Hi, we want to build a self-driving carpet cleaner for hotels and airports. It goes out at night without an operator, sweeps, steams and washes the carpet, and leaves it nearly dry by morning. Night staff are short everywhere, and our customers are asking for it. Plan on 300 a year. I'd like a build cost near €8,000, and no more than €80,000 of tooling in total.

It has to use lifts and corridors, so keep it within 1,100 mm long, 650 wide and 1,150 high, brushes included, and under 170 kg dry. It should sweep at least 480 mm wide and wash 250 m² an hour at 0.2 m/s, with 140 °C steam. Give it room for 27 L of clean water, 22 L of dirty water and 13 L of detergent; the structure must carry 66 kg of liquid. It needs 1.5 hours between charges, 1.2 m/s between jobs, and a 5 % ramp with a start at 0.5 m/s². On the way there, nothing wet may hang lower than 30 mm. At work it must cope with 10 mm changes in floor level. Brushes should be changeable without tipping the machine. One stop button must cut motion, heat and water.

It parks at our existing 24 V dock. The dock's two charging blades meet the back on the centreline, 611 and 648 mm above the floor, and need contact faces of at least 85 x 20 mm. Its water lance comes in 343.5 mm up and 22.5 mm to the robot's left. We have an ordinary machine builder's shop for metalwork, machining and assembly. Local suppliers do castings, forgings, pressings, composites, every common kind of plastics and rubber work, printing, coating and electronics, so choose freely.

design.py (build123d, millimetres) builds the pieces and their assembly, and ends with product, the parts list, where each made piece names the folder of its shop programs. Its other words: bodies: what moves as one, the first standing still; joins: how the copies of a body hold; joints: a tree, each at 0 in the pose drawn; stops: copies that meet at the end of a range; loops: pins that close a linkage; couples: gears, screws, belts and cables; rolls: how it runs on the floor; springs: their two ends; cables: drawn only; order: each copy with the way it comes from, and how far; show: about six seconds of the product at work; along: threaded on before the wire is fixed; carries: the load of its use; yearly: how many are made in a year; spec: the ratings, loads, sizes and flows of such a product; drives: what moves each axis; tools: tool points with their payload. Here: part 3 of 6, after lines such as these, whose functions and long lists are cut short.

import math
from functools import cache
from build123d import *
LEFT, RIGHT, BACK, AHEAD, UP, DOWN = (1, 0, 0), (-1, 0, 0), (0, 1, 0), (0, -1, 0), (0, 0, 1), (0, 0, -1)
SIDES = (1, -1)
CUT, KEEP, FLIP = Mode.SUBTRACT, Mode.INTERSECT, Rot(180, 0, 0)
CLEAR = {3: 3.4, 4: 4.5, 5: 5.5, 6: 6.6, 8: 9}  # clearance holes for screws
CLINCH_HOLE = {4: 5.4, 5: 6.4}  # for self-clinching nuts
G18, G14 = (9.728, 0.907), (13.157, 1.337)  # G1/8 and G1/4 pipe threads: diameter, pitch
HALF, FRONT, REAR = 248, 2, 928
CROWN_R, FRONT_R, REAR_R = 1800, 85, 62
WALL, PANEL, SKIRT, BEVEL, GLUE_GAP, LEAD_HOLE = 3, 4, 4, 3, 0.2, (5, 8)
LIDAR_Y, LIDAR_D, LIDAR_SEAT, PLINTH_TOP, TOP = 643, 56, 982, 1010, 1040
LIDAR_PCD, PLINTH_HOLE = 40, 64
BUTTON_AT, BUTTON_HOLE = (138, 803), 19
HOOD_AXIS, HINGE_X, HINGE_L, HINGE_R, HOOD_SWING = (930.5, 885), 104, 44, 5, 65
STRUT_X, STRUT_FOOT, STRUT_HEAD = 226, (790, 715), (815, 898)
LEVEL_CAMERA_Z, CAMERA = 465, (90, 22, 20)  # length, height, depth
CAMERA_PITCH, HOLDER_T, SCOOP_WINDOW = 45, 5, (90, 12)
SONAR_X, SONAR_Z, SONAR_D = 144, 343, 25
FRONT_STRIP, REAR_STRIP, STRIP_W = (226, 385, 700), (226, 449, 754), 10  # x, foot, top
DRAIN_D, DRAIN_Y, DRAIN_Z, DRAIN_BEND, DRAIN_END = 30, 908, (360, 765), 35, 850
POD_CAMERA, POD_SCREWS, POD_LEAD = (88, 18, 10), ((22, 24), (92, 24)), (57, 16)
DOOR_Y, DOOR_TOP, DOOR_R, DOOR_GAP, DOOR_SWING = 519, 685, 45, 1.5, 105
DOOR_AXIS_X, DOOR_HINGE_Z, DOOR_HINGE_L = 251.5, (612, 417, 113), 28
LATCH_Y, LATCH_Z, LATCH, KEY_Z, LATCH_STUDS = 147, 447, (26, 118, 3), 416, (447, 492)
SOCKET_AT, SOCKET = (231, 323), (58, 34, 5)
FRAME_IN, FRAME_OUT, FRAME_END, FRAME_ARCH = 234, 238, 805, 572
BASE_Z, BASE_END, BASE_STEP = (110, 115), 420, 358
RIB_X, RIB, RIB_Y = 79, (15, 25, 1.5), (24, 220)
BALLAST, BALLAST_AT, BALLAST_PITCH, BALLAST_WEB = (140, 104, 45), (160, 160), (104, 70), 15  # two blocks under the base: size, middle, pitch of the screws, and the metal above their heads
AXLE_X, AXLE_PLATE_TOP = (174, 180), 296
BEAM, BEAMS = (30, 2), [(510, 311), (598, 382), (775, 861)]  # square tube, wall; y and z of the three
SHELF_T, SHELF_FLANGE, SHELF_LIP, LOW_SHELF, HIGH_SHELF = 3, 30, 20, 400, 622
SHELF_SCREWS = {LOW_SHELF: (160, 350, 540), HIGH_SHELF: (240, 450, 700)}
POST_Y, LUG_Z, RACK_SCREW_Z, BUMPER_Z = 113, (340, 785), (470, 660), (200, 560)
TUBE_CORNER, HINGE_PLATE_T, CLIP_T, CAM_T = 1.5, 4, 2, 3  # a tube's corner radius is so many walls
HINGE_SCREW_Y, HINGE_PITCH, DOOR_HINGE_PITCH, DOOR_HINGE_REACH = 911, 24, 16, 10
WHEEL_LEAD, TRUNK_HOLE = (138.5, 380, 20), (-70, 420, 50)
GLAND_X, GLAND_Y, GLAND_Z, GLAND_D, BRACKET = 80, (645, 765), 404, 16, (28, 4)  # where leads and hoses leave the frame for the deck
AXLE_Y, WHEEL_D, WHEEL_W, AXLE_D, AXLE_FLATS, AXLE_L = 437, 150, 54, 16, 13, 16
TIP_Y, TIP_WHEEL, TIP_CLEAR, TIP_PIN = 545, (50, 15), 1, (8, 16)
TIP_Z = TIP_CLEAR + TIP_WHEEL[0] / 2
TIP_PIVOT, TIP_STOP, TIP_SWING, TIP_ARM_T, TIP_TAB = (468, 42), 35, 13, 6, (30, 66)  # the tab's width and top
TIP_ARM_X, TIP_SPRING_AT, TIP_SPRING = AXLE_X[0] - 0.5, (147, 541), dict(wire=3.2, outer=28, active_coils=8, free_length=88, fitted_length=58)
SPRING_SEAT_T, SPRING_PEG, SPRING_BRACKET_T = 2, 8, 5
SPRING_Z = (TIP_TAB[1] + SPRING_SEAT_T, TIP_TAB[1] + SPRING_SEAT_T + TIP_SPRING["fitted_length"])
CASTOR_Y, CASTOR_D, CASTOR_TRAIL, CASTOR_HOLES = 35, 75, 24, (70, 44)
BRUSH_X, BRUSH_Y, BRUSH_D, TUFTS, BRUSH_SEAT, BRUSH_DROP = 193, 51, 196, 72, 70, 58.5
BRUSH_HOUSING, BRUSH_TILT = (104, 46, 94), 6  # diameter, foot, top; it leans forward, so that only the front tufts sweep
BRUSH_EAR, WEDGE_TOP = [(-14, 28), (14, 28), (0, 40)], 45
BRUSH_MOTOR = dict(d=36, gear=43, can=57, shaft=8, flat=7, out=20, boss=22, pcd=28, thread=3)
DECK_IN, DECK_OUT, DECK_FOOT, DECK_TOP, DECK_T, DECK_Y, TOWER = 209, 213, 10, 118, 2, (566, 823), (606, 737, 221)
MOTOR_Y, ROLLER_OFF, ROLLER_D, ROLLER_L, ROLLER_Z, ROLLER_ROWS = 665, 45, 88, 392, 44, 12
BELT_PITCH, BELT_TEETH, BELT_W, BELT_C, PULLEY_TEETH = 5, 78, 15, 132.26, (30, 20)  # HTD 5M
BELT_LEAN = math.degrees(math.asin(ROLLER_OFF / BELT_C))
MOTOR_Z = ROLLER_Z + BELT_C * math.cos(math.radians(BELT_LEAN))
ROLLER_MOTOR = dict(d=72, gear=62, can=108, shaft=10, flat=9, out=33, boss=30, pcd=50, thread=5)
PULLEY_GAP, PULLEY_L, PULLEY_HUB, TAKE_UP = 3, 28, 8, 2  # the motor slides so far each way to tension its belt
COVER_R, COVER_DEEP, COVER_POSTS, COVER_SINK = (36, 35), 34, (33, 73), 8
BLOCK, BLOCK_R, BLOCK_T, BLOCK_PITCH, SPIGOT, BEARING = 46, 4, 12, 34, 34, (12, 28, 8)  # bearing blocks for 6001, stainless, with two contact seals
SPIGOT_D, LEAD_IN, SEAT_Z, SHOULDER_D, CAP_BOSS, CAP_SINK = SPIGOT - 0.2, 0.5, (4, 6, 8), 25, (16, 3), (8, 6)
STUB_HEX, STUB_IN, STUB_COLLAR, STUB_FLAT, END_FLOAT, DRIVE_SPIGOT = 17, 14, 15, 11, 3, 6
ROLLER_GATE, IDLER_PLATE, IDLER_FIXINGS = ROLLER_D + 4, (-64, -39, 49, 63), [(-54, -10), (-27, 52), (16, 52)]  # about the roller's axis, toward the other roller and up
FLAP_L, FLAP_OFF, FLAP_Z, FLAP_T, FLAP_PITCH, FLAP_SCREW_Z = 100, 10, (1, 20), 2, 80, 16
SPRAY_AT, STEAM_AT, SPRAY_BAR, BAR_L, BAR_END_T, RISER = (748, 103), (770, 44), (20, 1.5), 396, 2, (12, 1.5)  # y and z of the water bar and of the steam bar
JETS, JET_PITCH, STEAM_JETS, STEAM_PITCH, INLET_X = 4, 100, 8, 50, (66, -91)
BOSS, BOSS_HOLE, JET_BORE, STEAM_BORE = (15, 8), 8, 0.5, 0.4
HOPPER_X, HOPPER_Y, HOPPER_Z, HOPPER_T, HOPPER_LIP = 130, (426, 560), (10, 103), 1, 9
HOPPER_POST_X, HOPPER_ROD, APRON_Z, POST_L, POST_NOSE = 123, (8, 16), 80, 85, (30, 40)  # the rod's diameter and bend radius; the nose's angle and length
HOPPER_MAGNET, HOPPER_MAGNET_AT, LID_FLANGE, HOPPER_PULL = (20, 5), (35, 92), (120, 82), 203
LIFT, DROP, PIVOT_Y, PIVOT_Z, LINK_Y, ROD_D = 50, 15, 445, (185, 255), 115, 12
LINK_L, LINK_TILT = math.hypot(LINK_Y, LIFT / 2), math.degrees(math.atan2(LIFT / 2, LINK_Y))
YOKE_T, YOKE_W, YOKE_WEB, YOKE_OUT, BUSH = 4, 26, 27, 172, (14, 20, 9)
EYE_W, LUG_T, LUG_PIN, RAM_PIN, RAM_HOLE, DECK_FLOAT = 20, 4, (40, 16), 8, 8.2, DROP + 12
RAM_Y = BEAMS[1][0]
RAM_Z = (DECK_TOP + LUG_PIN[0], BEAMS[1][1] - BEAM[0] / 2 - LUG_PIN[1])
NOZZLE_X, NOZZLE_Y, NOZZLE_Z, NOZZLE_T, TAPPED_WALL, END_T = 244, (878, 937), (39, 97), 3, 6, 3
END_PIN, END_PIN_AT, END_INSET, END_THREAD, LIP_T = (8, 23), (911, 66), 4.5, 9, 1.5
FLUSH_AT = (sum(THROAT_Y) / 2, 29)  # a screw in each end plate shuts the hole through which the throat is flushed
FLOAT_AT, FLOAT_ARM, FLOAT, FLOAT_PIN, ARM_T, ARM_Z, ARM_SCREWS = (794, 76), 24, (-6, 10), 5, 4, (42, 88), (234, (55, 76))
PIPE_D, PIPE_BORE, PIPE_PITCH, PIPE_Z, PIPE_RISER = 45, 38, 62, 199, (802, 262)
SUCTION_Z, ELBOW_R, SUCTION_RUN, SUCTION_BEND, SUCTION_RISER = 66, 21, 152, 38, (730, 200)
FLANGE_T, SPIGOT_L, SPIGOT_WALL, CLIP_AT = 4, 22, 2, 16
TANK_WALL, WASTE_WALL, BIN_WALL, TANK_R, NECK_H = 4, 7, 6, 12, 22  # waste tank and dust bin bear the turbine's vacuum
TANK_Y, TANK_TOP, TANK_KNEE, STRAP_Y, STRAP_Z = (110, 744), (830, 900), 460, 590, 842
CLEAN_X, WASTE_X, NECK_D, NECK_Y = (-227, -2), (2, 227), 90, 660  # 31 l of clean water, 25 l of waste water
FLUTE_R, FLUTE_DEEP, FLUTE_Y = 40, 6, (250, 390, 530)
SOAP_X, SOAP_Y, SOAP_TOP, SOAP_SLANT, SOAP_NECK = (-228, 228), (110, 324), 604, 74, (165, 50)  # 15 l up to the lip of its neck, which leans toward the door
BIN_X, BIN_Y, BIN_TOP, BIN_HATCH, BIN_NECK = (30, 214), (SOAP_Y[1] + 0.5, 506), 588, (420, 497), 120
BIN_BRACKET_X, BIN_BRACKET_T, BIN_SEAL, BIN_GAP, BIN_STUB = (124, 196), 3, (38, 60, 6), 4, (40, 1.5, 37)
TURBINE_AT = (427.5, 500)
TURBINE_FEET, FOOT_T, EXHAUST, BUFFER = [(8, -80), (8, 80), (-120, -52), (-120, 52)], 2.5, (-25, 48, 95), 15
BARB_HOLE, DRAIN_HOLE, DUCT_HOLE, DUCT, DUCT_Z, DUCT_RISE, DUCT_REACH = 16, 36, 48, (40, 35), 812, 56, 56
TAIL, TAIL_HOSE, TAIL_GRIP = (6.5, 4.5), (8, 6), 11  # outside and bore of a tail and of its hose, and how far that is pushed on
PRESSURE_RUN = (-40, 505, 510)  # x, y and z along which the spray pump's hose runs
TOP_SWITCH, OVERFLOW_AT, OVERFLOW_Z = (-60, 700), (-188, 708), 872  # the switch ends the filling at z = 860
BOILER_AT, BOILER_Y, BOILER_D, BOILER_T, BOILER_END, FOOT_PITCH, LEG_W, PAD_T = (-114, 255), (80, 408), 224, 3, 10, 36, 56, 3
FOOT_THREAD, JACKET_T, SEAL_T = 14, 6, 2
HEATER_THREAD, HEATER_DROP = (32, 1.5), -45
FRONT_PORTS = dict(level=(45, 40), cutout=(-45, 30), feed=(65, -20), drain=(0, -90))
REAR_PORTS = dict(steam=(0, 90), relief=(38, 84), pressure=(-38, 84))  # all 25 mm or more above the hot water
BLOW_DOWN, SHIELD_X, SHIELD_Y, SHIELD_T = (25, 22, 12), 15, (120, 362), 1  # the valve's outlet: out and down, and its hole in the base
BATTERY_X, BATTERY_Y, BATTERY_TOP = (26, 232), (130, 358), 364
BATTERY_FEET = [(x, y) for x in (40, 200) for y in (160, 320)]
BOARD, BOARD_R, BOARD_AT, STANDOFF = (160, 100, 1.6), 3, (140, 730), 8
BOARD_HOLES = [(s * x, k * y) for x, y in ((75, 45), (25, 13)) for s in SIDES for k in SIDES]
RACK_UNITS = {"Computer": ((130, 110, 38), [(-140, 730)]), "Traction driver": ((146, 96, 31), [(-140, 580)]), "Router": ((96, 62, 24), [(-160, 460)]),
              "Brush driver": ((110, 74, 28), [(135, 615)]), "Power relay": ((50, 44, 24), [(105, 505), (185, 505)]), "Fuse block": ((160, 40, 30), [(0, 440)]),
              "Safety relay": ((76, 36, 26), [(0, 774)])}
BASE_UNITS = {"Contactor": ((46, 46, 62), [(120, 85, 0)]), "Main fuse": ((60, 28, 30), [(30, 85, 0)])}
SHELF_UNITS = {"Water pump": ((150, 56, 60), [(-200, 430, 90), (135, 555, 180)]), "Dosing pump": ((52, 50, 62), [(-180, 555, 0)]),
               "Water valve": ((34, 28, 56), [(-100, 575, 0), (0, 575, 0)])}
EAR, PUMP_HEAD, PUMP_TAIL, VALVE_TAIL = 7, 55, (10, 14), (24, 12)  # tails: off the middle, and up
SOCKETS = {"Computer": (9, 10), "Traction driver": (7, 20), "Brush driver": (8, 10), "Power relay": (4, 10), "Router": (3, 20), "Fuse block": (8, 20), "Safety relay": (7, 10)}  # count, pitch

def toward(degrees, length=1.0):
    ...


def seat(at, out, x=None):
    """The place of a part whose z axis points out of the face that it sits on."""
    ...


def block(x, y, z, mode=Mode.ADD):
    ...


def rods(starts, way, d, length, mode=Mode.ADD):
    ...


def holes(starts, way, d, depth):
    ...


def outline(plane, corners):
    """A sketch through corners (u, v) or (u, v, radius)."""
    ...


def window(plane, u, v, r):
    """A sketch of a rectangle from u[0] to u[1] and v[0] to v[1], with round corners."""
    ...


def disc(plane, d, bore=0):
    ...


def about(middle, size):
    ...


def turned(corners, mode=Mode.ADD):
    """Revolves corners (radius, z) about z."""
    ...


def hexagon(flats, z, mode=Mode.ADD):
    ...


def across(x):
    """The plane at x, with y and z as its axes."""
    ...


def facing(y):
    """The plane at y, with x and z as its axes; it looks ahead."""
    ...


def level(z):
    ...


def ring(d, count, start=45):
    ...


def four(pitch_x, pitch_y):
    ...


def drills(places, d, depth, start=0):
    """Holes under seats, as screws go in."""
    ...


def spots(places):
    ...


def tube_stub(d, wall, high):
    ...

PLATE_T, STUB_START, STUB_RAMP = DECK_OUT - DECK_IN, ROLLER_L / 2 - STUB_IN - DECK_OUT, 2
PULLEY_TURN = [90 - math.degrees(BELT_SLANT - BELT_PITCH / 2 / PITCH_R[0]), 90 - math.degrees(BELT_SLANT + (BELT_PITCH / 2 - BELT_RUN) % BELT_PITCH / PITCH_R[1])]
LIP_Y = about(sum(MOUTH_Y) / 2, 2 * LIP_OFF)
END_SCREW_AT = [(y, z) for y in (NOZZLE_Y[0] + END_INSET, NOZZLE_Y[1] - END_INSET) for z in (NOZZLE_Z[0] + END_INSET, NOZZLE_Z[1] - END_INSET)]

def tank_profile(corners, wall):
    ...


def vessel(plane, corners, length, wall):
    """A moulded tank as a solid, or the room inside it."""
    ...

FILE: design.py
def tank(body, ports, wall=TANK_WALL):
    """The shell of a tank, with the holes for its neck and its fittings."""
    with BuildPart() as shell:
        add(body(0))
        add(body(wall), mode=CUT)
        for places, d in ports:
            drills(places, d, wall + 1)
    return shell.part


TANK_PROFILE = [(TANK_Y[0], HIGH_SHELF), (TANK_Y[1], HIGH_SHELF), (TANK_Y[1], TANK_TOP[1]), (TANK_KNEE, TANK_TOP[1]), (TANK_Y[0], TANK_TOP[0])]


def fluted_vessel(x, wall):
    """One of the two long tanks; upright flutes stiffen its sides."""
    middle, wide = sum(x) / 2, x[1] - x[0]
    with BuildPart() as body:
        extrude(across(x[0]) * tank_profile(TANK_PROFILE, wall), wide)
        with BuildSketch(level(0)) as section:
            with Locations((middle, REAR / 2)):
                Rectangle(wide - 2 * wall, REAR)
            with Locations(*[(middle + s * (wide / 2 + FLUTE_R - FLUTE_DEEP), y) for s in SIDES for y in FLUTE_Y]):
                Circle(FLUTE_R + wall, mode=CUT)
            fillet(section.vertices().filter_by_position(Axis.Y, *TANK_Y), FLUTE_R - wall)
        extrude(amount=TOP, mode=KEEP)
        sides = body.edges().filter_by(lambda edge: abs(edge.center().X - middle) > wide / 4)
        fillet(sides - sides.filter_by(Axis.Z).filter_by_position(Axis.Y, TANK_Y[0] + TANK_R, TANK_Y[1] - TANK_R), TANK_R - wall)
    return body.part


def clean_body(wall):
    return fluted_vessel(CLEAN_X, wall)


def waste_body(wall):
    return fluted_vessel(WASTE_X, wall)


def soap_body(wall):
    corners = [(SOAP_X[0], LOW_SHELF), (SOAP_X[1], LOW_SHELF), (SOAP_X[1], SOAP_TOP - SOAP_SLANT), (SOAP_X[1] - SOAP_SLANT, SOAP_TOP), (SOAP_X[0], SOAP_TOP)]
    return vessel(facing(SOAP_Y[1]), corners, SOAP_Y[1] - SOAP_Y[0], wall)


def bin_body(wall):
    corners = [(BIN_Y[0], LOW_SHELF), (BIN_Y[1], LOW_SHELF), (BIN_Y[1], BIN_TOP), (BIN_Y[0], BIN_TOP)]
    return vessel(across(BIN_X[0]), corners, BIN_X[1] - BIN_X[0], wall)


def make_clean_tank():
    return tank(clean_body, CLEAN_HOLES)


def make_waste_tank():
    return tank(waste_body, WASTE_HOLES, WASTE_WALL)


def make_soap_tank():
    return tank(soap_body, SOAP_HOLES)


def make_dust_bin():
    """Keeps fine dust from the turbine; its filter is drawn through the hatch, and then it slides out through the door to be tipped."""
    return tank(bin_body, BIN_HOLES, BIN_WALL)


@cache
def make_screw_cap(neck):
    r = neck / 2
    with BuildPart() as cap:
        turned([(0, NECK_H), (r, NECK_H), (r, 6), (r + 3, 6), (r + 3, NECK_H + 3, 2), (0, NECK_H + 3)])
    return cap.part


def wall_fitting(hole, d, bore, out):
    """A hose tail or threaded neck that is spin-welded into a tank's wall, with its flange on z = 0."""
    with BuildPart() as fitting:
        turned([(bore / 2, -8), (hole / 2 - 1, -8), (hole / 2, -7), (hole / 2, 0), (hole / 2 + 4, 0), (hole / 2 + 4, 3), (d / 2, 3), (d / 2, out - 2), (d / 2 - 1, out), (bore / 2, out)])
    return fitting.part


@cache
def make_neck(d, wall=TANK_WALL):
    return wall_fitting(d, d, d - 2 * wall, NECK_H)


@cache
def make_barb():
    return wall_fitting(BARB_HOLE, *TAIL, 22)


@cache
def make_drain_tail():
    return wall_fitting(DRAIN_HOLE, 25, 21, 32)


def make_overflow():
    """A drain tail with a pipe that reaches up to the highest level."""
    with BuildPart() as pipe:
        add(make_drain_tail())
        extrude(disc(level(-8), 25, 21), HIGH_SHELF + 8 - OVERFLOW_Z)
    return pipe.part


def make_bin_spigot():
    return tube_stub(*BIN_STUB)


def make_bin_seal():
    """Drawn free; the bin squeezes it by a third."""
    with BuildPart() as seal:
        extrude(disc(Plane.XY, BIN_SEAL[1], BIN_SEAL[0]), BIN_SEAL[2])
    return seal.part


DUCT_OUT, DUCT_DROP = 46, 56


@cache
def make_pipe_grommet(wall):
    """Drawn as moulded: the pipe squeezes it by 15 %."""
    r, bore = DUCT_HOLE / 2, DUCT[0] / 2 - 0.7
    with BuildPart() as grommet:
        turned([(bore, 2), (r + 3, 2, 1), (r + 3, 0), (r, 0), (r, -wall), (r + 0.9, -wall), (r, -wall - 2), (bore, -wall - 2)])
    return grommet.part


def duct(corners, radius):
    """A bent pipe that starts along z."""
    with BuildLine(mode=Mode.PRIVATE) as line:
        FilletPolyline(*corners, radius=radius)
    sweep(disc(level(corners[0][2]), *DUCT), line.wire())


DUCT_IN = WASTE_WALL + 6


@cache
def make_duct_elbow():
    """Leaves the tank along z and turns toward -x; its bead snaps through the grommet, and it is pulled out to lift the tank."""
    r, bore = DUCT[0] / 2, DUCT[1] / 2
    with BuildPart() as elbow:
        turned([(bore, -DUCT_IN), (r - 1, -DUCT_IN), (r + 0.5, 3 - DUCT_IN), (r, 3.9 - DUCT_IN), (r, 2), (r + 5, 2), (r + 5, 5), (r, 5), (r, 6), (bore, 6)])
        duct([(0, 0, 6), (0, 0, DUCT_OUT), (-DUCT_DROP, 0, DUCT_OUT)], 30)
    return elbow.part


@cache
def make_standpipe():
    """Pushed into an elbow from inside the waste tank, it lifts the mouth above the water and turns it forward."""
    r, bore = DUCT[0] / 2, DUCT[1] / 2
    with BuildPart() as pipe:
        turned([(bore - 2, 12), (bore - 0.5, 12), (bore + 0.02, 11), (bore + 0.02, 0), (r, 0), (r, -2), (bore, -2), (bore - 2, 0)])
        duct([(0, 0, -2), (0, 0, -25), (DUCT_RISE, 0, -25), (DUCT_RISE, 0, -DUCT_REACH)], 22)
    return pipe.part


def push_fit():
    """A spigot that enters a standpipe below z = 0, with its collar."""
    r, bore = DUCT[0] / 2, DUCT[1] / 2
    turned([(bore - 2, -8), (bore - 0.5, -8), (bore + 0.02, -7), (bore + 0.02, 0), (r, 0), (r, 2), (bore, 2), (bore - 2, 0)])


def make_inlet_bend():
    """Throws the dirty water against the tank's far wall, away from the outlet."""
    with BuildPart() as bend:
        push_fit()
        duct([(0, 0, 2), (0, 0, 26), (26, 0, 26)], 23)
    return bend.part


CAGE_Z, CAGE_D, CAGE_X, BALL_D = 27, 50, (-88, -22, 22), 38  # along x, which is up: floor, seat and top


def make_float_cage():
    """The turbine draws through its slots; water or foam lifts the ball against the seat."""
    floor, seat_x, top = CAGE_X
    with BuildPart() as cage:
        push_fit()
        rods([(0, 0, 2)], UP, DUCT[0], CAGE_Z - 2)
        rods([(floor, 0, CAGE_Z)], LEFT, CAGE_D, top - floor)
        holes([(0, 0, 0)], UP, DUCT[1] - 4, CAGE_Z)
        for start, end, d in ((floor + 2, seat_x, CAGE_D - 5), (seat_x, seat_x + 2, 31), (seat_x + 2, top - 2, CAGE_D - 5)):
            holes([(start, 0, CAGE_Z)], LEFT, d, end - start)
        with Locations(*[Pos((floor + seat_x) / 2, 0, CAGE_Z) * Rot(45 * k, 0, 0) for k in range(4)]):
            Box(seat_x - floor - 10, CAGE_D + 2, 12, mode=CUT)
    return cage.part


def make_float_ball():
    with BuildPart() as ball:
        with Locations((CAGE_X[0] + 2 + BALL_D / 2, 0, CAGE_Z)):
            Sphere(BALL_D / 2)
    return ball.part


@cache
def make_level_switch(wall):
    r = BARB_HOLE / 2
    with BuildPart() as switch:
        turned([(0, -60), (7, -60), (7, -22), (3, -22), (3, -wall - 5), (r - 1, -wall - 5), (r + 0.35, -wall - 0.1), (r - 0.05, -wall - 0.1),
                (r - 0.05, 0), (11, 0), (11, 4), (5, 4), (5, 12), (0, 12)])
    return switch.part


def make_filter():
    """A pleated cartridge; its rubber collar is pushed onto the turbine's inlet inside the bin, and its closed end has a handle."""
    r = DUCT[0] / 2 - 0.4
    with BuildPart() as cartridge:
        turned([(r, 0), (40, 0), (40, 8), (38, 8), (38, 102), (40, 102), (40, 110), (0, 110), (0, 104), (26, 104), (26, 12), (r, 12)])
        extrude(window(facing(3), about(0, 70), (104, 150), 10), 6)
        extrude(window(facing(3), about(0, 54), (114, 142), 6), 6, mode=CUT)
    return cartridge.part


def make_turbine():
    """A three-stage bypass turbine along x, with a tangential exhaust and four feet."""
    foot, (x, up, out) = LOW_SHELF + BUFFER - TURBINE_AT[1], EXHAUST
    with BuildPart() as turbine:
        rods([(-62, 0, 0)], LEFT, 144, 84)
        fillet(turbine.edges().filter_by(GeomType.CIRCLE), 8)
        rods([(-160, 0, 0)], LEFT, 86, 100)
        rods([(22, 0, 0)], LEFT, DUCT[0], 28)
        rods([(x, 0, up)], BACK, 44, out)
        holes([(x, out, up)], AHEAD, 38, 30)
        for at, reach in TURBINE_FEET[1::2]:
            block(about(at, 16), about(0, 2 * reach + 16), (foot, foot + FOOT_T))
            block(about(at, 4), about(0, 44), (foot, -30))
        holes([(10, 0, 0)], LEFT, DUCT[1], 40)
        holes([(*at, foot) for at in TURBINE_FEET], UP, CLEAR[4], FOOT_T)
    return turbine.part


def make_dryer():
    """A ceramic air heater between a stub like the turbine's exhaust and a tail for the air hose."""
    tail = PIPE_BORE / 2 + 0.5
    with BuildPart() as heater:
        turned([(22, 0), (22, 18), (32, 22), (32, 52), (tail, 60), (tail, 80), (tail - 2, 80), (tail - 2, 58), (19, 52), (19, 0)])
    return heater.part


def make_dryer_cuff():
    with BuildPart() as cuff:
        extrude(disc(Plane.XY, 50, 43.2), 16, both=True)
    return cuff.part


@cache
def make_buffer():
    with BuildPart() as buffer:
        turned([(0, -10), (2, -10), (2, 0), (7.5, 0), (7.5, BUFFER), (2, BUFFER), (2, BUFFER - 4), (0, BUFFER - 4)])
    return buffer.part


def make_boiler_shell():
    with BuildPart() as shell:
        rods([(0, BOILER_Y[0] + BOILER_END, 0)], BACK, BOILER_D, BOILER_Y[1] - BOILER_Y[0] - 2 * BOILER_END)
        holes([(0, BOILER_Y[0], 0)], BACK, BOILER_D - 2 * BOILER_T, BOILER_Y[1] - BOILER_Y[0])
    return shell.part


def boiler_leg(y, grow=0):
    block(about(0, LEG_W + grow), y, (BASE_Z[1] + PAD_T - BOILER_AT[1], 0), CUT if grow else Mode.ADD)


BOILER_FEET = [(s * FOOT_PITCH / 2, BASE_Z[1] + PAD_T - BOILER_AT[1]) for s in SIDES]  # x and z


def boiler_end(y, inward, ports):
    """A flat end for 4 bar, with its leg in the same plate; its ports are G1/4."""
    with BuildPart() as end:
        rods([(0, y, 0)], (0, inward, 0), BOILER_D + 6, BOILER_END)
        boiler_leg((y, y + inward * BOILER_END))
        for d, depth in ((5, FOOT_THREAD), (4.2, FOOT_THREAD + 1.2)):
            holes([(x, y + inward * BOILER_END / 2, z) for x, z in BOILER_FEET], UP, d, depth)
        for (x, z), d in ports:
            holes([(x, y, z)], (0, inward, 0), d, BOILER_END)
    return end.part


def make_boiler_front():
    return boiler_end(BOILER_Y[0], 1, [(at, G14[0]) for at in FRONT_PORTS.values()] + [((0, HEATER_DROP), HEATER_THREAD[0])])


def make_boiler_back():
    return boiler_end(BOILER_Y[1], -1, [(at, G14[0]) for at in REAR_PORTS.values()])


@cache
def make_boiler_pad():
    """Keeps the leg's heat out of the base."""
    with BuildPart() as pad:
        extrude(window(Plane.XY, about(0, LEG_W + 4), about(0, BOILER_END + 6), 3), PAD_T)
        holes([(x, 0, 0) for x, _ in BOILER_FEET], UP, CLEAR[5], PAD_T)
    return pad.part


def make_boiler_jacket():
    """Wound round the shell and folded over the ends, with openings for the fittings."""
    first, last = BOILER_Y
    with BuildPart() as jacket:
        rods([(0, first - JACKET_T, 0)], BACK, BOILER_D + 2 * JACKET_T, last - first + 2 * JACKET_T)
        holes([(0, first, 0)], BACK, BOILER_D + 0.1, last - first)
        for y in (first, last - BOILER_END):
            holes([(0, y - 0.05, 0)], BACK, BOILER_D + 6.1, BOILER_END + 0.1)
            boiler_leg((y - 0.05, y + BOILER_END + 0.05), 1)
        for ports, y, way in ((FRONT_PORTS, first, AHEAD), (REAR_PORTS, last, BACK)):
            holes([(x, y, z) for x, z in ports.values()], way, 30, JACKET_T)
        holes([(0, first, HEATER_DROP)], AHEAD, 54, JACKET_T)
    return jacket.part


@cache
def make_bonded_seal(bore, d):
    """As tightened, with its rubber lip flush."""
    with BuildPart() as seal:
        extrude(disc(Plane.XY, d, bore), -SEAL_T)
    return seal.part


PORT_THREAD = SEAL_T + BOILER_END


def port_fitting(thread, flats, body=(0, 0), probe=(0, 0), bore=0):
    """Screws into a port with its hexagon on z = 0; body stands out, probe reaches in."""
    with BuildPart() as fitting:
        rods([(0, 0, 0)], DOWN, thread, PORT_THREAD)
        hexagon(flats, (0, 6))
        for (d, length), way, z in ((body, UP, 6), (probe, DOWN, -PORT_THREAD)):
            if d:
                rods([(0, 0, z)], way, d, length)
        if bore:
            holes([(0, 0, -PORT_THREAD)], UP, bore, 100)
    return fitting.part


def make_heater():
    with BuildPart() as heater:
        add(port_fitting(HEATER_THREAD[0], 41, (38, 28)))
        with BuildLine() as line:
            FilletPolyline((-9, 0, -4), (-9, 0, -260), (9, 0, -260), (9, 0, -4), radius=8)
        sweep(disc(Plane((-9, 0, -4)), 8), line.wire())
    return heater.part


def make_level_probe():
    return port_fitting(G14[0], 19, (10, 18), (3, 50))


def make_cutout():
    return port_fitting(G14[0], 19, (18, 22), (6, 40))


def make_check_valve():
    return port_fitting(G14[0], 19, (14, 24), bore=5)


def make_blow_down_valve():
    """An angle valve at the boiler's lowest port; at the dock it lets out sludge and salts, or all the water, under the base."""
    out, down, _ = BLOW_DOWN
    with BuildPart() as valve:
        add(port_fitting(G14[0], 19, (14, 6)))
        block(about(0, 22), about(0, 24), (10, 40))
        rods([(-11, 0, out)], RIGHT, 28, 32)
        rods([(0, 0, out)], AHEAD, 14, down)
        holes([(0, 0, -PORT_THREAD)], UP, 5, PORT_THREAD + out)
        holes([(0, 2.5, out)], AHEAD, 5.5, down + 2.5)
    return valve.part


def make_relief_valve():
    return port_fitting(G14[0], 19, (16, 32))


def make_pressure_sensor():
    return port_fitting(G14[0], 22, (21, 36))


def make_steam_valve():
    with BuildPart() as valve:
        add(port_fitting(G14[0], 19, (14, 46)))
        block(about(0, 24), about(0, 22), (10, 40))
        rods([(0, 11, 25)], BACK, 28, 32)
        holes([(0, 0, -PORT_THREAD)], UP, 5, 70)
    return valve.part


@cache
def make_jet():
    """Its lip throws the fan along y, onto the rear roller, which works it into the pile."""
    with BuildPart() as jet:
        rods([(0, 0, 0)], DOWN, G18[0], BOSS[1] - 0.5)
        hexagon(13, (0, 6))
        turned([(0, 6), (5, 6), (4, 12), (0, 12)])
        extrude(outline(across(-5), [(-1, 8), (5, 8), (5, 12), (1.3, 12)]), 10, mode=CUT)
        holes([(0, 0, -BOSS[1])], UP, 4, BOSS[1] + 5)
        holes([(0, 0, 0)], UP, JET_BORE, 9)
    return jet.part


@cache
def make_steam_jet():
    """Its slit throws a fan straight down, 14 mm above the floor."""
    with BuildPart() as jet:
        rods([(0, 0, 0)], DOWN, G18[0], BOSS[1] - 0.5)
        hexagon(13, (0, 6))
        turned([(0, 6), (5, 6), (4, 12), (0, 12)])
        block(about(0, 10), about(0, 1), (10, 12), CUT)
        holes([(0, 0, -BOSS[1])], UP, 4, BOSS[1] + 8)
        holes([(0, 0, 0)], UP, STEAM_BORE, 11)
    return jet.part


INLET_H = 28


@cache
def make_inlet():
    with BuildPart() as inlet:
        rods([(0, 0, 0)], DOWN, G18[0], 7)
        hexagon(14, (0, 6))
        turned([(0, 6), (6, 6), (6, 9), (8, 9), (8, INLET_H), (0, INLET_H)])
        holes([(0, 0, -7)], UP, 5, INLET_H + 7)
    return inlet.part


@cache
def make_drain_hose():
    """Hangs from its plug at the origin, and turns in under the channel."""
    drop, reach = DRAIN_Z[1] - DRAIN_Z[0] + DRAIN_BEND, DRAIN_Y - DRAIN_END
    with BuildPart() as hose:
        with BuildLine() as line:
            FilletPolyline((0, 0, 0), (0, 0, -drop), (0, -reach, -drop), radius=DRAIN_BEND)
        sweep(disc(Plane.XY, DRAIN_D, 24), line.wire())
    return hose.part


def make_dock_coupler():
    """The dock's water lance enters it; M16 x 1.5 through the port box."""
    with BuildPart() as coupler:
        turned([(TAIL[1] / 2, -30), (TAIL[0] / 2, -30), (TAIL[0] / 2, -14), (8, -14), (8, 0), (14, 0), (14, 24, 2), (9, 24), (7, 20), (7, 2), (TAIL[1] / 2, 2)])
    return coupler.part


# ---------------------------------------------------------------- supply and control

def make_battery():
    """24 V, 125 Ah in a steel case: a charge socket behind the door's opening, two terminals in front, threads M8 below."""
    with BuildPart() as battery:
        extrude(window(level(BASE_Z[1]), BATTERY_X, BATTERY_Y, 5), BATTERY_TOP - BASE_Z[1])
        extrude(window(across(BATTERY_X[1]), about(SOCKET_AT[0], SOCKET[0] + 6), about(SOCKET_AT[1], SOCKET[1] + 6), 4), HALF - PANEL - 1 - BATTERY_X[1])
        for s in SIDES:
            extrude(window(across(BATTERY_X[1]), about(SOCKET_AT[0] + s * 11, 18), about(SOCKET_AT[1], 17), 1), 12, mode=CUT)
        rods(BATTERY_POLES, AHEAD, 22, 4)
        holes([(*at, BASE_Z[1]) for at in BATTERY_FEET], UP, 8, 14)
    return battery.part


def ears(length):
    """The foot of a unit: a strip along x with a hole at each end."""
    extrude(window(Plane.XY, about(0, length + 4 * EAR), about(0, 2 * EAR), 3), 2)
    holes([(s * (length / 2 + EAR), 0, 0) for s in SIDES], UP, CLEAR[4], 2)


def cased_unit(size, fins, sockets, pitch):
    """An electronic unit in its case, with cooling fins on top and keyed sockets along one side."""
    length, wide, high = size
    with BuildPart() as unit:
        extrude(window(Plane.XY, about(0, length), about(0, wide), 3), high)
        ears(length)
        for count, spacing, at, cut in ((fins, length / (fins + 1), (0, 0, high), (5, wide, 16)), (sockets, pitch, (0, -wide / 2, 10), (0.8 * pitch, 2, 12))):
            if count:
                with Locations(at), GridLocations(spacing, 0, count, 1):
                    Box(*cut, mode=CUT)
    return unit.part


@cache
def make_computer():
    return cased_unit(RACK_UNITS["Computer"][0], 11, *SOCKETS["Computer"])


@cache
def make_traction_driver():
    return cased_unit(RACK_UNITS["Traction driver"][0], 11, *SOCKETS["Traction driver"])


@cache
def make_brush_driver():
    return cased_unit(RACK_UNITS["Brush driver"][0], 9, *SOCKETS["Brush driver"])


@cache
def make_power_relay():
    return cased_unit(RACK_UNITS["Power relay"][0], 0, *SOCKETS["Power relay"])


@cache
def make_router():
    return cased_unit(RACK_UNITS["Router"][0], 0, *SOCKETS["Router"])


@cache
def make_fuse_block():
    return cased_unit(RACK_UNITS["Fuse block"][0], 0, *SOCKETS["Fuse block"])


@cache
def make_safety_relay():
    return cased_unit(RACK_UNITS["Safety relay"][0], 0, *SOCKETS["Safety relay"])


@cache
def make_main_fuse():
    return cased_unit(BASE_UNITS["Main fuse"][0], 0, 0, 0)


@cache
def make_contactor():
    d, _, high = BASE_UNITS["Contactor"][0]
    with BuildPart() as contactor:
        rods([(0, 0, 0)], UP, d, high - 12)
        rods([(s * 12, 0, high - 12) for s in SIDES], UP, 8, 12)
        ears(d)
    return contactor.part


def pump(size, head):
    """A motor along x, and the pump's head with two hose tails on top."""
    length, wide, high = size
    with BuildPart() as unit:
        ears(length)
        extrude(window(across(length / 2 - head), about(0, wide - 16), (0, high), 6), head)
        rods([(-length / 2, 0, high / 2)], LEFT, wide - 14, length - head)
        block((-length / 2, length / 2), about(0, 2 * EAR), (0, high / 2))
        rods([((length - head) / 2, s * PUMP_TAIL[0], high) for s in SIDES], UP, TAIL[0], PUMP_TAIL[1])
    return unit.part


@cache
def make_water_pump():
    return pump(SHELF_UNITS["Water pump"][0], PUMP_HEAD)


@cache
def make_dosing_pump():
    return pump(SHELF_UNITS["Dosing pump"][0], 20)


def make_dosing_tee():
    """Grips the spray pump's inlet at z = 0; the detergent joins the water from the side, ahead of the pump."""
    with BuildPart() as tee:
        rods([(0, 0, -12)], UP, 12, 28)
        for way, length in ((UP, 20), (LEFT, 18)):
            rods([(0, 0, 8)], way, TAIL[0], length)
            holes([(0, 0, 8)], way, TAIL[1], length)
        holes([(0, 0, 8)], DOWN, TAIL[1], 8)
        holes([(0, 0, 0)], DOWN, TAIL[0] - 0.04, 12)
    return tee.part


def make_pressure_hose():
    """From the spray pump's outlet to the spray valve's inlet."""
    (start, end), (x, y, z) = spots(PRESSURE_ENDS), PRESSURE_RUN
    with BuildPart() as tube:
        with BuildLine() as line:
            FilletPolyline(start, (start.X, start.Y, z), (x, start.Y, z), (x, y, z), (x, y, end.Z), (end.X, y, end.Z), end, radius=3.6 * TAIL_HOSE[0])
        sweep(disc(Plane(PRESSURE_ENDS[0]), *TAIL_HOSE), line.wire())
    return tube.part


@cache
def make_ear_clip():
    """As pinched, on a hose that begins at z = 0."""
    r = TAIL_HOSE[0] / 2 - 0.1
    with BuildPart() as clip:
        turned([(r, 3), (r + 0.5, 3), (r + 0.5, 8), (r, 8)])
        block((r + 0.2, r + 2.5), about(0, 3), (3, 8))
    return clip.part


@cache
def make_water_valve():
    length, wide, high = SHELF_UNITS["Water valve"][0]
    with BuildPart() as valve:
        ears(length)
        block(about(0, length), about(0, wide - 6), (0, 22))
        rods([(0, 0, 22)], UP, wide, high - 22)
        rods([(0, -VALVE_TAIL[0], VALVE_TAIL[1])], BACK, TAIL[0], 2 * VALVE_TAIL[0])
    return valve.part


def make_board():
    with BuildPart() as board:
        extrude(window(Plane.XY, about(0, BOARD[0]), about(0, BOARD[1]), BOARD_R), BOARD[2])
        holes([(*at, 0) for at in BOARD_HOLES], UP, 3.2, BOARD[2])
    return board.part


@cache
def make_standoff():
    with BuildPart() as standoff:
        hexagon(5.5, (0, STANDOFF))
        rods([(0, 0, 0)], DOWN, 3, 6)
        holes([(0, 0, STANDOFF)], DOWN, 3, 6)
    return standoff.part


# ---------------------------------------------------------------- sensors, lights and controls

def make_lidar():
    r, high = LIDAR_D / 2, PLINTH_TOP + 2 - LIDAR_SEAT
    with BuildPart() as lidar:
        turned([(0, 0), (r, 0), (r, high, 1.5), (22, high), (22, high + 4), (0, high + 4)])
        holes([(*at, 0) for at in ring(LIDAR_PCD, 3, 90)], UP, 3, 7)
    return lidar.part


def make_lidar_dome():
    r, foot, top = 20, PLINTH_TOP + 6 - LIDAR_SEAT, TOP - LIDAR_SEAT
    with BuildPart() as dome:
        with Locations((0, 0, top - r)):
            Sphere(r)
        rods([(0, 0, foot)], UP, 2 * r, top - r - foot)
        split(bisect_by=level(foot))
    return dome.part


def camera(size):
    """A depth camera with its face on z = 0: two imagers, a projector and a colour lens."""
    length, high, deep = size
    extrude(window(Plane.XY, about(0, length), about(0, high), 99), -deep)
    for x, d in ((-25, 7), (25, 7), (-6, 9), (10, 5)):
        holes([(x, 0, 0)], DOWN, d, 0.4)


@cache
def make_camera():
    with BuildPart() as body:
        camera(CAMERA)
        holes([(s * CAMERA_PITCH / 2, 0, -CAMERA[2]) for s in SIDES], UP, 3, 5)
    return body.part


@cache
def make_pod_camera():
    with BuildPart() as body:
        camera(POD_CAMERA)
    return body.part


@cache
def make_sonar():
    r = SONAR_D / 2
    with BuildPart() as sonar:
        turned([(0, -18), (r - 2, -18), (r - 0.1, -8), (r - 0.1, 0), (r + 0.8, 0), (r + 0.8, 2.5, 1.5), (0, 2.5)])
    return sonar.part


def light_strip(strip, corner):
    """A sealed LED strip, with its back curved to the corner that it is bonded on; x runs up."""
    with BuildPart() as lamp:
        extrude(window(level(-1), about(0, strip[2] - strip[1]), about(0, STRIP_W), 99), 3.5)
        fillet(lamp.edges().group_by(Axis.Z)[-1], 1.5)
        holes([(-TOP / 2, 0, -corner)], LEFT, 2 * corner, TOP)
    return lamp.part


@cache
def make_front_light():
    return light_strip(FRONT_STRIP, FRONT_R)


@cache
def make_rear_light():
    return light_strip(REAR_STRIP, REAR_R)


def panel_body(corners):
    """A control for a 22.3 mm panel hole: its head, a thread M22 x 1.5, and the contact blocks."""
    with BuildPart() as body:
        turned([(0, -16), (11, -16), (11, 0), *corners])
        block(about(0, 11), about(0, 18), (-45, -16))
    return body.part


def make_stop_body():
    return panel_body([(14.75, 0), (14.75, 11), (8, 11), (8, 20), (0, 20)])


def make_stop_head():
    with BuildPart() as head:
        turned([(0, 20), (20, 20, 1.5), (20, 36, 5), (0, 39)])
    return head.part


def make_key_switch():
    return panel_body([(15, 0), (15, 9), (11.5, 10), (11.5, 26), (13, 26), (13, 38, 1.5), (0, 38)])


@cache
def make_ring_nut(d):
    with BuildPart() as nut:
        turned([(d / 2, 0), (d / 2 + 3.5, 0), (d / 2 + 3.5, 6), (d / 2, 6)])
    return nut.part

@cache
def make_power_button():
    r = BUTTON_HOLE / 2
    with BuildPart() as button:
        turned([(0, -32), (r - 2, -32), (r - 2, -14), (r, -14), (r, 0), (r + 3, 0), (r + 3, 1.5), (r + 1, 3), (r - 1, 3), (r - 1, 2), (r - 2, 2), (r - 2, 3.5), (0, 3.5)])
    return button.part


def make_speaker():
    with BuildPart() as speaker:
        turned([(0, -4), (11, -4), (11, 0), (20, 0), (20, 4), (17, 4), (0, 2)])
    return speaker.part


# ---------------------------------------------------------------- hinges, latch and gas springs

def sector(r, angles, z, mode=Mode.ADD):
    with Locations(Location((0, 0, z[0]), (0, 0, angles[0]))):
        Cylinder(r, z[1] - z[0], arc_size=angles[1] - angles[0], align=None, mode=mode)


KNUCKLE_GAP = 20


@cache
def make_hood_hinge_base():
    """About z, with x rearward and y up."""
    r = HINGE_R
    with BuildPart() as leaf:
        block((-30, 0), (-r, 4 - r), about(0, HINGE_L))
        rods([(0, 0, -HINGE_L / 2)], UP, 2 * r, HINGE_L)
        holes([(0, 0, -KNUCKLE_GAP / 2)], UP, 2 * r + 0.6, KNUCKLE_GAP)
        rods([(0, 0, -KNUCKLE_GAP / 2)], UP, r, KNUCKLE_GAP)
        holes([(HINGE_SCREW_Y - HOOD_AXIS[0], -r, s * HINGE_PITCH / 2) for s in SIDES], BACK, 4, 4)
    return leaf.part


@cache
def make_hood_hinge_leaf():
    r = HINGE_R
    with BuildPart() as leaf:
        block((-49, 0), (r - 2.5, r), about(0, HINGE_L))
        for s in SIDES:
            holes([(0, 0, s * (KNUCKLE_GAP / 2 - 0.1))], (0, 0, s), 2 * r + 0.6, HINGE_L)
        rods([(0, 0, 0.1 - KNUCKLE_GAP / 2)], UP, 2 * r, KNUCKLE_GAP - 0.2)
        holes([(0, 0, -HINGE_L)], UP, r + 0.08, 2 * HINGE_L)
        holes([(-38, r, s * HINGE_PITCH / 2) for s in SIDES], AHEAD, CLEAR[4], 2.5)
    return leaf.part


KNUCKLE_R, DOG = 3.2, (-120, -60)


@cache
def make_door_hinge_base():
    """The lower half of a lift-off hinge, cranked in to the frame; a notch in its knuckle limits the door's swing."""
    frame, low = FRAME_OUT - DOOR_AXIS_X, -DOOR_HINGE_L / 2
    with BuildPart() as leaf:
        block((frame, 0), (0.2, KNUCKLE_R), (low, 0))
        block((frame, frame + 2), (0.2, DOOR_HINGE_REACH + 6), (low, -low))
        rods([(0, 0, low)], UP, 2 * KNUCKLE_R, -low)
        sector(KNUCKLE_R + 0.3, (DOG[0] - 5, DOG[1] + DOOR_SWING), (-7.2, 0), CUT)
        rods([(0, 0, low)], UP, 3, DOOR_HINGE_L - 3)
        holes([(frame, DOOR_HINGE_REACH, s * DOOR_HINGE_PITCH / 2) for s in SIDES], LEFT, CLEAR[4], 2)
    return leaf.part


@cache
def make_door_hinge_leaf():
    inside, high = HALF - PANEL - DOOR_AXIS_X, DOOR_HINGE_L / 2
    with BuildPart() as leaf:
        block((inside - 2, inside), (-60, -0.2), about(0, 56))
        block((inside - 2, 0), (-KNUCKLE_R, -0.2), (0.05, high))
        rods([(0, 0, 0.05)], UP, 2 * KNUCKLE_R, high - 0.05)
        sector(KNUCKLE_R, DOG, (-7, 1))
        holes([(0, 0, -high)], UP, 3.08, DOOR_HINGE_L - 2)
    return leaf.part


LATCH_BACK = HALF - FRAME_IN + 0.1  # from the door's face to the cam


def make_latch_case():
    """About the key's axis, with x up and z out of the door: a plate with its pull, a barrel, and two studs."""
    wide, long, thick = LATCH
    middle = LATCH_Z - KEY_Z
    with BuildPart() as case:
        extrude(window(Plane.XY, about(middle, long), about(0, wide), 3), thick)
        extrude(window(level(thick - 2), (-14, middle + long / 2 - 14), about(0, 18), 99), 2, mode=CUT)
        extrude(window(level(thick - 2), (-12.5, middle + long / 2 - 22), about(0, 15), 99), 4)
        rods([(0, 0, 0)], DOWN, 18.8, LATCH_BACK - 0.2)
        rods([(z - KEY_Z, 0, 0) for z in LATCH_STUDS], DOWN, 4, 10)
        holes([(0, 0, 6)], DOWN, 12.1, 30)
        holes([(0, 0, 6)], DOWN, 14.1, 3)
        sector(8.2, (0, 130), (-LATCH_BACK, 4 - LATCH_BACK), CUT)
        holes([(0, 0, -LATCH_BACK)], UP, 12.1, 5)
    return case.part


def make_latch_barrel():
    with BuildPart() as barrel:
        turned([(0, 5.5), (7, 5.5), (7, 3.05), (6, 3.05), (6, -LATCH_BACK), (0, -LATCH_BACK)])
        sector(8, (90, 130), (-LATCH_BACK, 3.9 - LATCH_BACK))
        block(about(0, 8), about(0, 8), (-LATCH_BACK - 2.8, -LATCH_BACK))
        block(about(0, 7), about(0, 1.5), (2, 5.5), CUT)
        holes([(0, 0, -LATCH_BACK - 2.8)], UP, 4, 10)
    return barrel.part


def make_latch_cam():
    """Turns behind the frame's front post.."""
    with BuildPart() as cam:
        extrude(window(Plane.XY, about(0, 18), (-9, LATCH_Y - POST_Y), 6), -CAM_T)
        block(about(0, 8.2), about(0, 8.2), (-CAM_T, 0), CUT)
    return cam.part


def opened(degrees):
    """The length of a gas spring with the hood so far open."""
    head = Vector(0, *STRUT_HEAD) - Vector(0, *HOOD_AXIS)
    return (head.rotate(Axis.X, -degrees) + Vector(0, *HOOD_AXIS) - Vector(0, *STRUT_FOOT)).length


STRUT_SHUT, STRUT_STROKE = opened(0), opened(HOOD_SWING) - opened(0)


def strut_eye(z, way):
    rods([(-3, 0, z)], LEFT, 12, 6)
    block(about(0, 6), about(0, 8), (z, z + way * 17))
    holes([(-3, 0, z)], LEFT, 6.05, 6)


@cache
def make_strut_tube():
    """Hangs from its eye at the origin.."""
    piston = -30
    with BuildPart() as tube:
        strut_eye(0, -1)
        turned([(0, -16), (7.5, -16), (7.5, -162), (3.03, -162), (3.03, piston - STRUT_STROKE), (6.53, piston - STRUT_STROKE), (6.53, -19), (0, -19)])
    return tube.part


@cache
def make_strut_rod():
    with BuildPart() as rod:
        turned([(0, -24), (6.5, -24), (6.5, -30), (3, -30), (3, 16 - STRUT_SHUT), (0, 16 - STRUT_SHUT)])
        strut_eye(-STRUT_SHUT, 1)
    return rod.part


@cache
def make_magnet(d, high):
    with BuildPart() as magnet:
        rods([(0, 0, 0)], UP, d, high)
    return magnet.part


@cache
def make_bumper():
    with BuildPart() as bumper:
        turned([(0, 0), (6, 0), (5, -6), (0, -6)])
    return bumper.part


# ---------------------------------------------------------------- standard parts

SOCKET_HEAD = {3: (5.5, 3, 2.5), 4: (7, 4, 3), 5: (8.5, 5, 4), 6: (10, 6, 5), 8: (13, 8, 6)}  # ISO 4762: diameter, height, key
BUTTON_HEAD = {3: (5.7, 1.65, 2), 4: (7.6, 2.2, 2.5), 5: (9.5, 2.75, 3), 6: (10.5, 3.3, 4), 8: (14, 4.4, 5)}  # ISO 7380
SUNK_HEAD = {3: (6.7, 1.85, 2), 4: (9, 2.5, 2.5), 5: (11.2, 3.1, 3)}  # ISO 10642


def screw(d, length, head, top, key):
    with BuildPart() as body:
        turned([(0, -length), (0.4 * d, -length), (d / 2, 0.1 * d - length), *head, (0, top)])
        hexagon(key, (top - 0.55 * key, top), CUT)
    return body.part


@cache
def make_socket_screw(d, length):
    head, high, key = SOCKET_HEAD[d]
    return screw(d, length, [(d / 2, 0), (head / 2, 0), (head / 2, high)], high, key)


@cache
def make_button_screw(d, length):
    head, high, key = BUTTON_HEAD[d]
    return screw(d, length, [(d / 2, 0), (head / 2, 0), (head / 2, 0.3 * high), (0.3 * head, high)], high, key)


@cache
def make_sunk_screw(d, length):
    head, high, key = SUNK_HEAD[d]
    return screw(d, length, [(d / 2, -high), (head / 2, 0)], 0, key)


@cache
def make_set_screw(d, length):
    return screw(d, length, [(d / 2, 0)], 0, d / 2)


@cache
def make_tapping_screw(length):
    with BuildPart() as body:
        turned([(0, -length), (0.4, -length), (2.1, 3.4 - length), (2.1, 0), (4, 0), (4, 2), (2.6, 3.5), (0, 3.5)])
    return body.part


def make_flange_screw():
    return screw(4, 8, [(2, 0), (6, 0), (6, 0.8), (3.8, 0.8), (2.4, 2.4)], 2.4, 2.5)


@cache
def make_shoulder_screw(d, length, thread, reach):
    """The shoulder's end lies on z = 0; the shoulder is f9."""
    r, head, top = d / 2 - 0.02, 0.8 * d + 0.2, length + 0.7 * d
    return screw(thread, reach, [(thread / 2, 0), (r, 0), (r, length), (head, length), (head, top)], top, d / 2)


@cache
def make_grommet(hole, plate):
    r = hole / 2
    with BuildPart() as grommet:
        turned([(r - 2, 2), (r + 2.5, 2, 1), (r + 2.5, 0), (r, 0), (r, -plate), (r + 0.9, -plate), (r, -plate - 2), (r - 2, -plate - 2)])
    return grommet.part


@cache
def make_nut(d, flats, high):
    with BuildPart() as nut:
        hexagon(flats, (0, high))
        holes([(0, 0, 0)], UP, d, high)
    return nut.part


@cache
def make_lock_nut(d, flats, high, collar):
    with BuildPart() as nut:
        hexagon(flats, (0, high))
        turned([(0, high), (0.47 * flats, high), (0.4 * flats, collar), (0, collar)])
        holes([(0, 0, 0)], UP, d, collar)
    return nut.part


@cache
def make_clinch_nut(d, body):
    with BuildPart() as nut:
        turned([(d / 2, -0.9), (CLINCH_HOLE[d] / 2, -0.9), (CLINCH_HOLE[d] / 2, 0), (body / 2, 0), (body / 2, 2), (d / 2, 2)])
    return nut.part


@cache
def make_gland(cable):
    """As drawn tight on its cable."""
    with BuildPart() as gland:
        turned([(0, -12), (GLAND_D / 2, -12), (GLAND_D / 2, 19), (10, 19), (7.5, 24), (0, 24)])
        hexagon(20, (0, 4))
        hexagon(20, (7, 19))
        holes([(0, 0, -12)], UP, cable, 36)
    return gland.part


@cache
def make_bearing_ring(outer):
    bore, d, wide = BEARING
    with BuildPart() as race:
        turned([(8.65, 0), (d / 2, 0), (d / 2, wide), (8.65, wide)] if outer else [(bore / 2, 0), (8.55, 0), (8.55, wide), (bore / 2, wide)])
    return race.part


# ---------------------------------------------------------------- where the pieces stand

def sideways(s, x, y, z, along=BACK):
    """A seat on the left (s = 1) or right that looks outward."""
    return seat((s * x, y, z), (s, 0, 0), along)


def ear_screws(places, length):
    return [place * Pos(s * (length / 2 + EAR), 0, 2) for place in places for s in SIDES]


# Frame
RIBS = [Pos(s * RIB_X, sum(RIB_Y) / 2, BASE_Z[0] - RIB[1] / 2) for s in SIDES]
BALLASTS = [Pos(s * BALLAST_AT[0], BALLAST_AT[1], BASE_Z[0]) * Rot(0, 0, 90 - 90 * s) for s in SIDES]
BALLAST_SCREWS = [at * Pos(*hole, -BALLAST_WEB) * FLIP for at in BALLASTS for hole in four(*BALLAST_PITCH)]
AXLE_PLATES = [Pos(AXLE_X[0], 0, 0), Pos(-AXLE_X[1], 0, 0)]
CROSS_BEAMS = [Pos(0, y, z) for y, z in BEAMS]
FORK_X = [s * (EYE_W + LUG_T + 0.6) / 2 for s in SIDES]
FRAME_LUGS = [Pos(x, RAM_Y, RAM_Z[1] + LUG_PIN[1]) * FLIP for x in FORK_X]
SHELF_FIXINGS = {top: [sideways(s, FRAME_OUT, y, top - 16) for s in SIDES for y in SHELF_SCREWS[top]] for top in SHELF_SCREWS}
RACK_FIXINGS = [sideways(s, FRAME_OUT, POST_Y, z) for s in SIDES for z in RACK_SCREW_Z]
STRAP_FIXINGS = [sideways(s, FRAME_OUT, STRAP_Y, STRAP_Z) for s in SIDES]
FRAME_SCREWS = SHELF_FIXINGS[LOW_SHELF] + SHELF_FIXINGS[HIGH_SHELF] + RACK_FIXINGS + STRAP_FIXINGS
FRAME_NUTS = [at * Pos(0, 0, FRAME_IN - FRAME_OUT - SHELF_T) * FLIP for at in FRAME_SCREWS]
GLANDS = [seat((s * GLAND_X, y, GLAND_Z), UP, (s, 0, 0)) for y in GLAND_Y for s in SIDES]
GROMMETS = [Pos(s * WHEEL_LEAD[0], WHEEL_LEAD[1], BASE_Z[1]) for s in SIDES]

# Wheels, castor and side brushes
WHEELS = [sideways(s, AXLE_X[1], AXLE_Y, WHEEL_D / 2) for s in SIDES]
AXLE_NUTS = [at * Pos(0, 0, AXLE_X[0] - AXLE_X[1]) * FLIP for at in WHEELS]
TIP_WHEELS = [sideways(s, TIP_ARM_X - TIP_ARM_T, TIP_Y, TIP_Z) * FLIP for s in SIDES]
TIP_SCREWS = [sideways(s, AXLE_X[0], TIP_PIVOT[0] + reach, TIP_PIVOT[1]) * FLIP for s in SIDES for reach in (0, TIP_STOP)]
TIP_SPRINGS = [Pos(s * TIP_SPRING_AT[0], TIP_SPRING_AT[1], SPRING_Z[0]) for s in SIDES]
SPRING_SEATS = [at * end * Pos(0, 0, -SPRING_SEAT_T) for end in (Pos(), Pos(0, 0, TIP_SPRING["fitted_length"]) * FLIP) for at in TIP_SPRINGS]
SPRING_BRACKETS = [Pos(s * AXLE_X[0], 0, SPRING_Z[1] + SPRING_SEAT_T + SPRING_BRACKET_T / 2) * Rot(0, 90 - 90 * s, 0) for s in SIDES]
CASTOR = Pos(0, CASTOR_Y, BASE_Z[0])
CASTOR_AXLE = seat((CASTOR_TRAIL, CASTOR_Y, CASTOR_D / 2), BACK)
CASTOR_SCREWS = [Pos(x, CASTOR_Y + y, BASE_Z[1]) for x, y in four(*CASTOR_HOLES)]
BRUSHES = [Pos(s * BRUSH_X, BRUSH_Y, BRUSH_SEAT) * Rot(BRUSH_TILT, 0, 0) for s in SIDES]
EAR_SCREWS = [at * Pos(*hole, WEDGE_TOP) for at in BRUSHES for hole in BRUSH_EAR]
BRUSH_MOTOR_SCREWS = [at * Pos(*hole, -3) * FLIP for at in BRUSHES for hole in ring(BRUSH_MOTOR["pcd"], 4)]

# Deck: the left motor drives the rear roller, the right one the front roller
DRIVES = [sideways(s, DECK_OUT, MOTOR_Y + s * ROLLER_OFF, ROLLER_Z) for s in SIDES]
IDLER_PLATES = [sideways(s, DECK_OUT, MOTOR_Y - s * ROLLER_OFF, ROLLER_Z, (0, s, 0)) for s in SIDES]
IDLERS = [at * Pos(0, 0, PLATE_T) for at in IDLER_PLATES]
IDLER_SCREWS = [at * Pos(*hole) for at in IDLERS for hole in IDLER_FIXINGS]
COVERS = [sideways(s, DECK_OUT, MOTOR_Y + s * ROLLER_OFF, ROLLER_Z, (0, *toward(90 + s * BELT_LEAN))) for s in SIDES]
MOTORS = [sideways(s, DECK_IN, MOTOR_Y, MOTOR_Z) for s in SIDES]
DRIVE_STUBS = [at * Rot(0, 0, PULLEY_TURN[0]) for at in COVERS]
ROLLERS = [at * Pos(0, 0, -DECK_OUT) for at in DRIVE_STUBS]
IDLER_STUBS = [at * Pos(0, 0, -DECK_OUT - PLATE_T) * FLIP for at in ROLLERS][::-1]
ROLLER_SHAFTS = [at * Pos(BELT_C, 0, -PLATE_T) * Rot(0, 0, PULLEY_TURN[1]) for at in COVERS]
ROLLER_PULLEYS = [at * Pos(0, 0, PULLEY_GAP) for at in DRIVE_STUBS]
MOTOR_PULLEYS = [at * Pos(0, 0, PLATE_T + PULLEY_GAP) for at in ROLLER_SHAFTS]
ROLLER_SET_SCREWS = [at * seat((STUB_FLAT - BEARING[0] / 2 + 10, 0, PULLEY_L - PULLEY_HUB / 2), LEFT) for at in ROLLER_PULLEYS]
MOTOR_SET_SCREWS = [at * seat((ROLLER_MOTOR["flat"] - ROLLER_MOTOR["shaft"] / 2 + 6, 0, PULLEY_L - PULLEY_HUB / 2), LEFT) for at in MOTOR_PULLEYS]
BELTS = [at * Pos(0, 0, PULLEY_GAP + (PULLEY_L - PULLEY_HUB) / 2) for at in COVERS]
DRIVE_BLOCKS = [at * Pos(0, 0, -PLATE_T) for at in DRIVES]
BEARINGS = [at * Pos(0, 0, SEAT_Z[0] - k * BEARING[2]) for at in DRIVE_BLOCKS for k in (1, 2)] + [at * Pos(0, 0, SEAT_Z[1] - BEARING[2]) for at in IDLERS]
BLOCK_SCREWS = [at * Pos(*hole) for at in DRIVES for hole in four(BLOCK_PITCH, BLOCK_PITCH)]
CAP_SCREWS = [at * Pos(*hole, BLOCK_T - CAP_SINK[1]) for at in IDLERS for hole in four(BLOCK_PITCH, BLOCK_PITCH)]
MOTOR_SCREWS = [at * Pos(*hole, PLATE_T) for at in MOTORS for hole in ring(ROLLER_MOTOR["pcd"], 4)]
COVER_SCREWS = [at * Pos(x, 0, COVER_DEEP - COVER_SINK) for at in COVERS for x in COVER_POSTS]
FLAPS = [Pos(s * (x + FLAP_T / 2), MOTOR_Y + way * s * (ROLLER_OFF + FLAP_OFF), 0) for x, way in ((DECK_OUT, 1), (DECK_OUT + PLATE_T, -1)) for s in SIDES]
FLAP_FIXINGS = [sideways(s, abs(p.X) + FLAP_T / 2, y, FLAP_SCREW_Z) for p, s in zip(spots(FLAPS), 2 * SIDES) for y in about(p.Y, FLAP_PITCH)]
SPRAY, STEAM, BAR_ENDS = Pos(0, *SPRAY_AT), Pos(0, *STEAM_AT), [Pos(s * (BAR_L + BAR_END_T) / 2, 0, 0) for s in SIDES]
JET_SEATS, STEAM_SEATS = [[bar * Pos((k - (count - 1) / 2) * pitch, 0, -SPRAY_BAR[0] / 2 - BOSS[1]) * FLIP for k in range(count)]
                          for bar, count, pitch in ((SPRAY, JETS, JET_PITCH), (STEAM, STEAM_JETS, STEAM_PITCH))]
INLETS = [Pos(INLET_X[0], STEAM_AT[0], DECK_TOP - DECK_T + BOSS[1]), SPRAY * Pos(INLET_X[1], 0, SPRAY_BAR[0] / 2 + BOSS[1])]
WELD_SOCKETS = [at * Pos(0, 0, -BOSS[1]) for at in JET_SEATS + INLETS[::-1] + STEAM_SEATS]
HOPPER_POSTS = [seat((s * HOPPER_POST_X, DECK_Y[0], HOPPER_Z[1] - HOPPER_T - HOPPER_ROD[0] / 2), AHEAD, (-s, 0, -1)) for s in SIDES]
HOPPER_MAGNETS = [seat((s * HOPPER_MAGNET_AT[0], DECK_Y[0], HOPPER_MAGNET_AT[1]), AHEAD) for s in SIDES]
LIFT_LUGS = AXLE_PLATES
DECK_LUGS = [Pos(x, RAM_Y, DECK_TOP) for x in FORK_X]

# Nozzle
FLOAT_SCREWS = [sideways(s, DECK_OUT, FLOAT_AT[0], FLOAT_AT[1] - drop) for s in SIDES for drop in (0, FLOAT_ARM)]
ARM_FIXINGS = [seat((s * ARM_SCREWS[0], NOZZLE_Y[0] - ARM_T, z), AHEAD) for s in SIDES for z in ARM_SCREWS[1]]
END_SCREWS = [sideways(s, NOZZLE_X + END_T, *at) for s in SIDES for at in END_SCREW_AT]
END_PINS = [sideways(s, NOZZLE_X + END_T, *END_PIN_AT) for s in SIDES]
FLUSH_SCREWS = [sideways(s, NOZZLE_X + END_T, *FLUSH_AT) for s in SIDES]
PIPE_SCREWS = [Pos(s * PIPE_PITCH / 2, sum(NOZZLE_Y) / 2, NOZZLE_Z[1] + FLANGE_T) for s in SIDES]
AIR_SEAT, SUCTION_SEAT = Pos(0, sum(NOZZLE_Y) / 2, NOZZLE_Z[1]), seat((0, NOZZLE_Y[0], SUCTION_Z), AHEAD, LEFT)
ELBOW_SCREWS = [SUCTION_SEAT * Pos(s * PIPE_PITCH / 2, 0, FLANGE_T) for s in SIDES]
NOZZLE_SCREWS = ARM_FIXINGS + PIPE_SCREWS + ELBOW_SCREWS
LIPS = [Pos(0, y, 0) for y in LIP_Y]

# Lift
YOKES = [Pos(0, PIVOT_Y, z) * Rot(-LINK_TILT, 0, 0) for z in PIVOT_Z]
PIVOTS = [(PIVOT_Y + LINK_Y * k, z - LIFT / 2 * k) for z in PIVOT_Z for k in (0, 1)]  # on the frame, on the deck, and again above
PIVOT_RODS = [sideways(1, 0, *at) for at in PIVOTS]
BUSHES = [sideways(s, YOKE_OUT, *at) for at in PIVOTS for s in SIDES]
